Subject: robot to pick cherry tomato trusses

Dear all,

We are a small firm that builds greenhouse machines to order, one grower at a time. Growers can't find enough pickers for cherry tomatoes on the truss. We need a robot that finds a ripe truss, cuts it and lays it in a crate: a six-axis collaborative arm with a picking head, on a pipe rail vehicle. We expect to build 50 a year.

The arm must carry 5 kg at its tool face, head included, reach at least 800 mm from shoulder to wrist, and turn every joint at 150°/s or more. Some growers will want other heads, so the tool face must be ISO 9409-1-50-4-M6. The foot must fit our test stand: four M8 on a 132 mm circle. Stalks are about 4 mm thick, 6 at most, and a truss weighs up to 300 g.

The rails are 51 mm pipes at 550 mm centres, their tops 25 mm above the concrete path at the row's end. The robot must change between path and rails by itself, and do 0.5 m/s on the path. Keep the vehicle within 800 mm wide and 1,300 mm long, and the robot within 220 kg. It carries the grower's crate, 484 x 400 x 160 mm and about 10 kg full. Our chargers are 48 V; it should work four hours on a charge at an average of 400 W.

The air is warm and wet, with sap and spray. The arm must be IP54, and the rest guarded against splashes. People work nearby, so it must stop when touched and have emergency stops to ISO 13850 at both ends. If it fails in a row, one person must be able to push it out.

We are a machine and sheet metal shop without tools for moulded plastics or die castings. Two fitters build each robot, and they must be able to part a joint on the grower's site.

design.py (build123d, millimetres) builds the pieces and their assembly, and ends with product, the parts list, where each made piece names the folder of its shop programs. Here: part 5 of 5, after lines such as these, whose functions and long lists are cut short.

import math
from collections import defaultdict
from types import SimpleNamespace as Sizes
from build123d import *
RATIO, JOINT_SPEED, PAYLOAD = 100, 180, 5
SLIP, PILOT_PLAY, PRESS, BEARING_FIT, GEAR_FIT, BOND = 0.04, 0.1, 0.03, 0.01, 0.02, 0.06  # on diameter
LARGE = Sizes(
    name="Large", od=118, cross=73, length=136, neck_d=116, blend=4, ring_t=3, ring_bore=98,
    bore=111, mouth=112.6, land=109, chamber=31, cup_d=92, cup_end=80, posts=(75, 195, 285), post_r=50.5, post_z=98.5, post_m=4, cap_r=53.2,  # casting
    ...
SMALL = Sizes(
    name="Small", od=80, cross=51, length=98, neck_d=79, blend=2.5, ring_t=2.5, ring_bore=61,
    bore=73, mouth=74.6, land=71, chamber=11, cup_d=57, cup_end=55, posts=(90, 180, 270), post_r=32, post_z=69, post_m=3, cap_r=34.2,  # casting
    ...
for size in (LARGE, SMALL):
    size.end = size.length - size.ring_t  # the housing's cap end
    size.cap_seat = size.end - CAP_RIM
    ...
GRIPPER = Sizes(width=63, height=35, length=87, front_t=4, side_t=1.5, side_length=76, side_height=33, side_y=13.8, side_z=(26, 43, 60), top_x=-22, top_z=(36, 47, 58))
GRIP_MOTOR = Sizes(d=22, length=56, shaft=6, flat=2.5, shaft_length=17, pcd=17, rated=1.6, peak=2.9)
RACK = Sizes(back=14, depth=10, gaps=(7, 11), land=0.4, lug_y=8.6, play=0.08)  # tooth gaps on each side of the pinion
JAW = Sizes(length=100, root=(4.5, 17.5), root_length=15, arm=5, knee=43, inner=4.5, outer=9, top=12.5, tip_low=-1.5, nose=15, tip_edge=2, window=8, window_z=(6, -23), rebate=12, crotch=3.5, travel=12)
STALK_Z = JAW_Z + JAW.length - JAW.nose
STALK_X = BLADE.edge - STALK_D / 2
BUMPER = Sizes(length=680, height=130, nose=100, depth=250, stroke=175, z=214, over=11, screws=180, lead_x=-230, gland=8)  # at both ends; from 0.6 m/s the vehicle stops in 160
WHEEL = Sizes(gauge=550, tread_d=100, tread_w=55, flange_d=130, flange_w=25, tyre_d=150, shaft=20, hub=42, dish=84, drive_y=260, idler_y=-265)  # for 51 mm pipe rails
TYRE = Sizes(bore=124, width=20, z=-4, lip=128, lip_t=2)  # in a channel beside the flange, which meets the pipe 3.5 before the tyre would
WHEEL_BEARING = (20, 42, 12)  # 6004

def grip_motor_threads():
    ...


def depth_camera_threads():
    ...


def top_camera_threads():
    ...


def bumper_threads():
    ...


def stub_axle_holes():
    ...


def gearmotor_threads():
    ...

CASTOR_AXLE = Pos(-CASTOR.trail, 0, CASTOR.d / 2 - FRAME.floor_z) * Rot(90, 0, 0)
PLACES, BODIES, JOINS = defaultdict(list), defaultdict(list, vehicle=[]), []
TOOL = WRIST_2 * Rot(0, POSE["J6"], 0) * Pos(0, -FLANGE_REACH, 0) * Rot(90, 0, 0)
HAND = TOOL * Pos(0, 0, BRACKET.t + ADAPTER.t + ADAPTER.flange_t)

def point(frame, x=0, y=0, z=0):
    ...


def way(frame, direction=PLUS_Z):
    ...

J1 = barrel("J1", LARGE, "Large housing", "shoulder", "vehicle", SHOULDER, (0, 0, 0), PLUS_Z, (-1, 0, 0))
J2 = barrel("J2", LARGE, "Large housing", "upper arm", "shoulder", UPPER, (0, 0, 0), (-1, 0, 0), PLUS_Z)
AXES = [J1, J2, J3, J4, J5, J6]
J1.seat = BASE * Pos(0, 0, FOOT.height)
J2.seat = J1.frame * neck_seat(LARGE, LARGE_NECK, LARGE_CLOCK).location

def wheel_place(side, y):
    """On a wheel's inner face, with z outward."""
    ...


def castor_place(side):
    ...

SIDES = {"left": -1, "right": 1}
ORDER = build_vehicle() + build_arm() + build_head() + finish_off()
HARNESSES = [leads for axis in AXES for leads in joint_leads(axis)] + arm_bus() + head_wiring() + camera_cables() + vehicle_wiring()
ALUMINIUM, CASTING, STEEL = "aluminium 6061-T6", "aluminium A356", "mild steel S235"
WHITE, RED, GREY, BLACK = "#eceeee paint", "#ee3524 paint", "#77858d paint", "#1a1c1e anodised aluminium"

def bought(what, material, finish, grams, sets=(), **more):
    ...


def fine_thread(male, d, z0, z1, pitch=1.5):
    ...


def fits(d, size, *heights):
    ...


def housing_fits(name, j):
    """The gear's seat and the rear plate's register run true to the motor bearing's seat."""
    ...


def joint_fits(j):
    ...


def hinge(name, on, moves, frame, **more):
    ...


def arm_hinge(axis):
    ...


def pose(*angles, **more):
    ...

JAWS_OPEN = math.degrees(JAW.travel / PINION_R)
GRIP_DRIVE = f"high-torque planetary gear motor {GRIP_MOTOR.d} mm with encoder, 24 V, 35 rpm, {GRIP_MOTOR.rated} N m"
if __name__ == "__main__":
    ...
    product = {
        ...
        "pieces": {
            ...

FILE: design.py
            "Safety bumper": bought(f"pressure-sensitive safety bumper {BUMPER.length} x {BUMPER.height} x {BUMPER.depth} on an aluminium rail, {BUMPER.stroke} overtravel, two-wire, 24 V",
                                    "foam", "black rubber", 2200, bumper_threads()),
            "Battery isolator switch": bought("rotary isolator switch 22 mm, 60 V 40 A", "pa66", "black plastic", 90, threads=[fine_thread(True, 22, 0, -13)]),
            "Tool socket": bought("circular connector M12 A, 8 pins, panel, with leads, 30 V, 2 A", "brass", "nickel", 14, threads=[fine_thread(True, 12, 0, -9, 1), fine_thread(True, 12, 4, 15, 1)]),
            "Tool plug": bought("moulded M12 elbow plug with a long boot, 8 pins, 30 V, 2 A", "pa6", "#2c3440 plastic", 24, threads=[fine_thread(False, 12, 6, 15, 1)]),
            "Teach button": bought("sealed push button M10, with leads, 24 V 0.1 A", "stainless steel 304", "dark grey plastic", 6, threads=[fine_thread(True, 10, 0, -9, 1)]),
            "Forearm cable tie": bought("outdoor cable tie, 300 long, 4.8 wide", "pa66", "natural white nylon", 2),
            "Upper cable tie": bought("outdoor cable tie, 370 long, 4.8 wide", "pa66", "natural white nylon", 2.3),
            "Cable clip": bought("rubber-lined P-clip DIN 3016, 8 x 12", "stainless steel 304", "stainless steel", 5),
            "Depth camera": bought("stereo depth camera 90 x 25 x 25, USB 3, 5 V 3.5 W", "aluminium", "aluminium", 66, depth_camera_threads()),
            "Depth camera window": bought("stereo depth camera 90 x 25 x 25, USB 3, 5 V 3.5 W", "glass", "#10261a plastic", 6),
            "Colour camera": bought("colour camera 34 x 34 on a tilting yoke, USB 2, 5 V 1 W", "aluminium", BLACK, 40, top_camera_threads()),
            "Gripper gearmotor": bought(GRIP_DRIVE, "steel", "steel", 125, grip_motor_threads()),
            "Gripper gearmotor shaft": bought(GRIP_DRIVE, "steel", "bright steel", 5),
            "Grommet 8": bought("strain relief grommet for an 8 mm hole, 1.5 mm panel", "rubber", "black rubber", 0.5),
            "Panel grommet": bought("split strain relief grommet 20 / 8, groove 1.5", "rubber", "black rubber", 1.5),
            "Floor grommet": bought("cable grommet 20 / 8, groove 10", "rubber", "black rubber", 4),
            "Catch plate": bought("right-angle toggle catch plate 40 x 16", "stainless steel 304", "stainless steel", 11),
            "Toggle latch": bought("toggle latch 60 x 16, strip bail, stainless, 500 N", "stainless steel 304", "stainless steel", 30),
            "Crate": bought("perforated stacking crate 484 x 400 x 160", "PP", "#129fe3 plastic", 1190),
            "Truss": bought("cherry tomato truss", "fruit", "#f5422b plastic", 100, prop=True),
            "Tomato": bought("ripe tomato", "fruit", "#ee3330 plastic", 17, prop=True),
            "Unripe tomato": bought("unripe tomato", "fruit", "#4f8a2f plastic", 10, prop=True),
            "Wheel gearmotor": bought("planetary servo gear motor 80, 30 to 1, 48 V 200 W, 18 N m, with encoder and brake", "steel", "black paint", 4100, gearmotor_threads()),
            "Wheel gearmotor shaft": bought("planetary servo gear motor 80, 30 to 1, 48 V 200 W, 18 N m, with encoder and brake", "steel", "bright steel", 300, stub_axle_holes()[:1]),
            "Key": bought("parallel key DIN 6885 A 6 x 6 x 32", "steel C45", "bright steel", 9),
            "End washer": bought("shaft end washer 26 x 8.4 x 5", "steel C45", "zinc steel", 19),
            "Camera washer": bought("thick washer DIN 7349 M3", "stainless steel 304", "stainless steel", 0.4),
            "Tyre": bought(f"bond-on polyurethane tyre {WHEEL.tyre_d} x {TYRE.bore} x {TYRE.width}", "TPU", "dark grey rubber", 220),
            "Wheel bearing inner ring": {"bought": "BEARING 6004"}, "Wheel bearing outer ring": {"bought": "BEARING 6004"},
            **{f"Castor {part}": bought("greenhouse trolley swivel castor 125, 155 high, 200 kg", material, finish, grams)
               for part, material, finish, grams in (("plate", "zinc steel", "zinc steel", 304), ("fork", "zinc steel", "zinc steel", 430), ("wheel", "rubber", "grey", 358))},
            "Battery": bought("lithium iron phosphate battery 48 V 50 Ah with BMS protection, thermistors and 25 A fuse, two handles", "ABS", "black plastic", 24000),
            "Power panel": bought("power panel 48 V with fuses, two contactors, safety relay with delayed contacts, charge relay and 24 V 10 A converter", STEEL, "light grey paint", 2200),
            "Arm controller": bought("robot controller 48 V DC 1000 W with logic supply, two-channel stop input, brake release input and brake chopper, 245 x 180 x 45", "aluminium", "aluminium", 2100),
            "Vision computer": bought("fanless vision computer 24 V 60 W with WLAN, CAN, RS-485 and fused 24 V inputs and outputs", "aluminium", BLACK, 1600),
            "Wheel driver": bought("two-axis servo driver 48 V, 2 x 15 A, with logic supply, two-channel stop input and brake release input", "aluminium", BLACK, 450),
            "Brake resistor": bought("aluminium-housed brake resistor 6.8 ohm 200 W", "aluminium", "aluminium", 500),
            "Radio receiver": bought("safety radio receiver 868 MHz, PL d, two stop contacts, reset contact and CAN, 24 V 4 W, in a metal case", "aluminium", "light grey paint", 450),
            "Brake release supply": bought("backup supply 48 V 2 Ah with its own battery, BMS protection and 24 V charger, two fused 1.5 A outputs and a lock-out contact", "aluminium", BLACK, 900),
        },
        "bodies": dict(BODIES),
        "joins": JOINS,
        "joints": [
            *[arm_hinge(axis) for axis in AXES],
            *[hinge(f"{axis.name} rotor", axis.body, f"{axis.name} rotor", axis.frame) for axis in AXES],
            hinge("grip", "tool", "pinion", HAND, range=[0, JAWS_OPEN]),
            *[{"name": jaw, "type": "slide", "on": "tool", "moves": jaw, "at": point(HAND, 0, -side * RACK.lug_y, GRIPPER.length), "axis": way(HAND, (side, 0, 0)), "range": [0, JAW.travel]}
              for jaw, side in (("blade jaw", -1), ("anvil jaw", 1))],
            # The truss is only pinched between leaf and pad, and falls free
            {"name": "truss", "type": "slide", "on": "anvil jaw", "moves": "truss", "at": point(HAND, STALK_X, 0, STALK_Z), "axis": way(HAND, (0, -1, 0)), "range": [0, 60], "comes_out": True, "holds_by": ["Jaw pad-1", "Truss-1"]},
            *[joint for name, side in SIDES.items() for joint in (
                hinge(f"{name} drive wheel", "vehicle", f"{name} drive wheel", wheel_place(side, WHEEL.drive_y)),
                hinge(f"{name} idler wheel", "vehicle", f"{name} idler wheel", wheel_place(side, WHEEL.idler_y)),
                hinge(f"{name} castor", "vehicle", f"{name} castor", castor_place(side)),
                hinge(f"{name} castor wheel", f"{name} castor", f"{name} castor wheel", castor_place(side) * CASTOR_AXLE))],
        ],
        "stops": [*[{"joint": jaw, "at": JAW.travel, "between": [rack, "Front plate-1"]} for jaw, rack in (("blade jaw", "Rack-1"), ("anvil jaw", "Rack-2"))],
                  {"joint": "blade jaw", "at": 0, "between": ["Blade-1", "Anvil-1"]}, {"joint": "anvil jaw", "at": 0, "between": ["Anvil-1", "Blade-1"]}],
        "couples": [
            *[{"follows": f"{axis.name} rotor", "drive": axis.name, "ratio": RATIO if axis in (J1, J2) else -RATIO, "between": axis.cam + axis.flexspline, "unit": True} for axis in AXES],
            *[{"follows": jaw, "drive": "grip", "ratio": JAW.travel / JAWS_OPEN, "between": [rack, "Pinion-1"]} for jaw, rack in (("blade jaw", "Rack-1"), ("anvil jaw", "Rack-2"))],
        ],
        "drives": [
            # Rated is the gear's, turning. Stretched out level with 5 kg, J2 holds 106 N m; its motor gives 112 through the gear without end, and its brake 200.
            *[{"joint": axis.name, "by": axis.stack + axis.rotor, "rated": axis.j.rated, "peak": axis.j.peak, "speed": JOINT_SPEED, "brake": True} for axis in AXES],
            # The racks run in food-grade grease, behind plugs and shutters. Of 111 N on each, their guides take 46 and the leaf 16: the edge cuts with 49 N, and with 100 N at the peak.
            {"joint": "grip", "by": ["Gripper gearmotor-1", "Gripper gearmotor shaft-1"], "rated": GRIP_MOTOR.rated, "peak": GRIP_MOTOR.peak, "speed": 210},
            *[{"joint": f"{name} drive wheel", "by": [f"Wheel gearmotor-{k}", f"Wheel gearmotor shaft-{k}"], "rated": 18, "peak": 45, "speed": 460, "brake": True} for k, name in enumerate(SIDES, 1)],
        ],
        # The rails' ends are let into the path's edge, so that their tops stand 25 above it, level with the treads
        "rolls": {"along": [0, 1, 0], "wheels": [[f"{name} {joint}", f"{piece}-{k}"] for joint, piece in (("drive wheel", "Tyre"), ("castor wheel", "Castor wheel")) for k, name in enumerate(SIDES, 1)]},
        "tools": [{"on": "Tool flange-1", "at": point(TOOL), "payload_kg": PAYLOAD}],  # the head counts toward the payload
        "tolerances": {
            **housing_fits("Large housing", LARGE), **housing_fits("Small housing", SMALL), **housing_fits("Short housing", SMALL), **joint_fits(LARGE), **joint_fits(SMALL),
            "Idler wheel": fits(WHEEL_BEARING[1] - 2 * BEARING_FIT, "JS6", WHEEL_BEARING[2] / 2, WHEEL.hub - WHEEL_BEARING[2] / 2),
            "together": [["Rack", "Blade jaw"], ["Rack", "Anvil jaw"]],
        },
        "harnesses": HARNESSES,
        "order": ORDER,
        "show": [
            {"move": pose(-41, -16, -77, -93, -57, 0, roll=-250), "seconds": 1.6},  # along the row and out to the vine
            {"move": {"grip": JAWS_OPEN}, "seconds": 0.5},
            {"move": {"grip": 0}, "seconds": 0.5},  # grips the stalk and cuts it
            {"move": pose(-35, 25, -118, -87, -80, 25), "seconds": 1.1},  # draws the truss out of the leaves
            {"move": pose(28, 46, -153, -89, -63, -9), "seconds": 1.3},
            {"move": pose(26, 0, -159, -126, -68, -14), "seconds": 1.2},  # down into the crate
            {"move": {"grip": JAWS_OPEN, "truss": 30}, "seconds": 0.6},
        ],
        # The arm weighs 21.5 kg; head and vehicle are an estimate. IP54 is the arm's; head and vehicle are only splash guarded
        "spec": {"grams": 175000, "volts": 48, "watts": 400, "run_hours": 4, "ip": 54, "mates": [["Tool flange-1", "PCD 50"], ["Foot-1", "PCD 132"]]},
    }
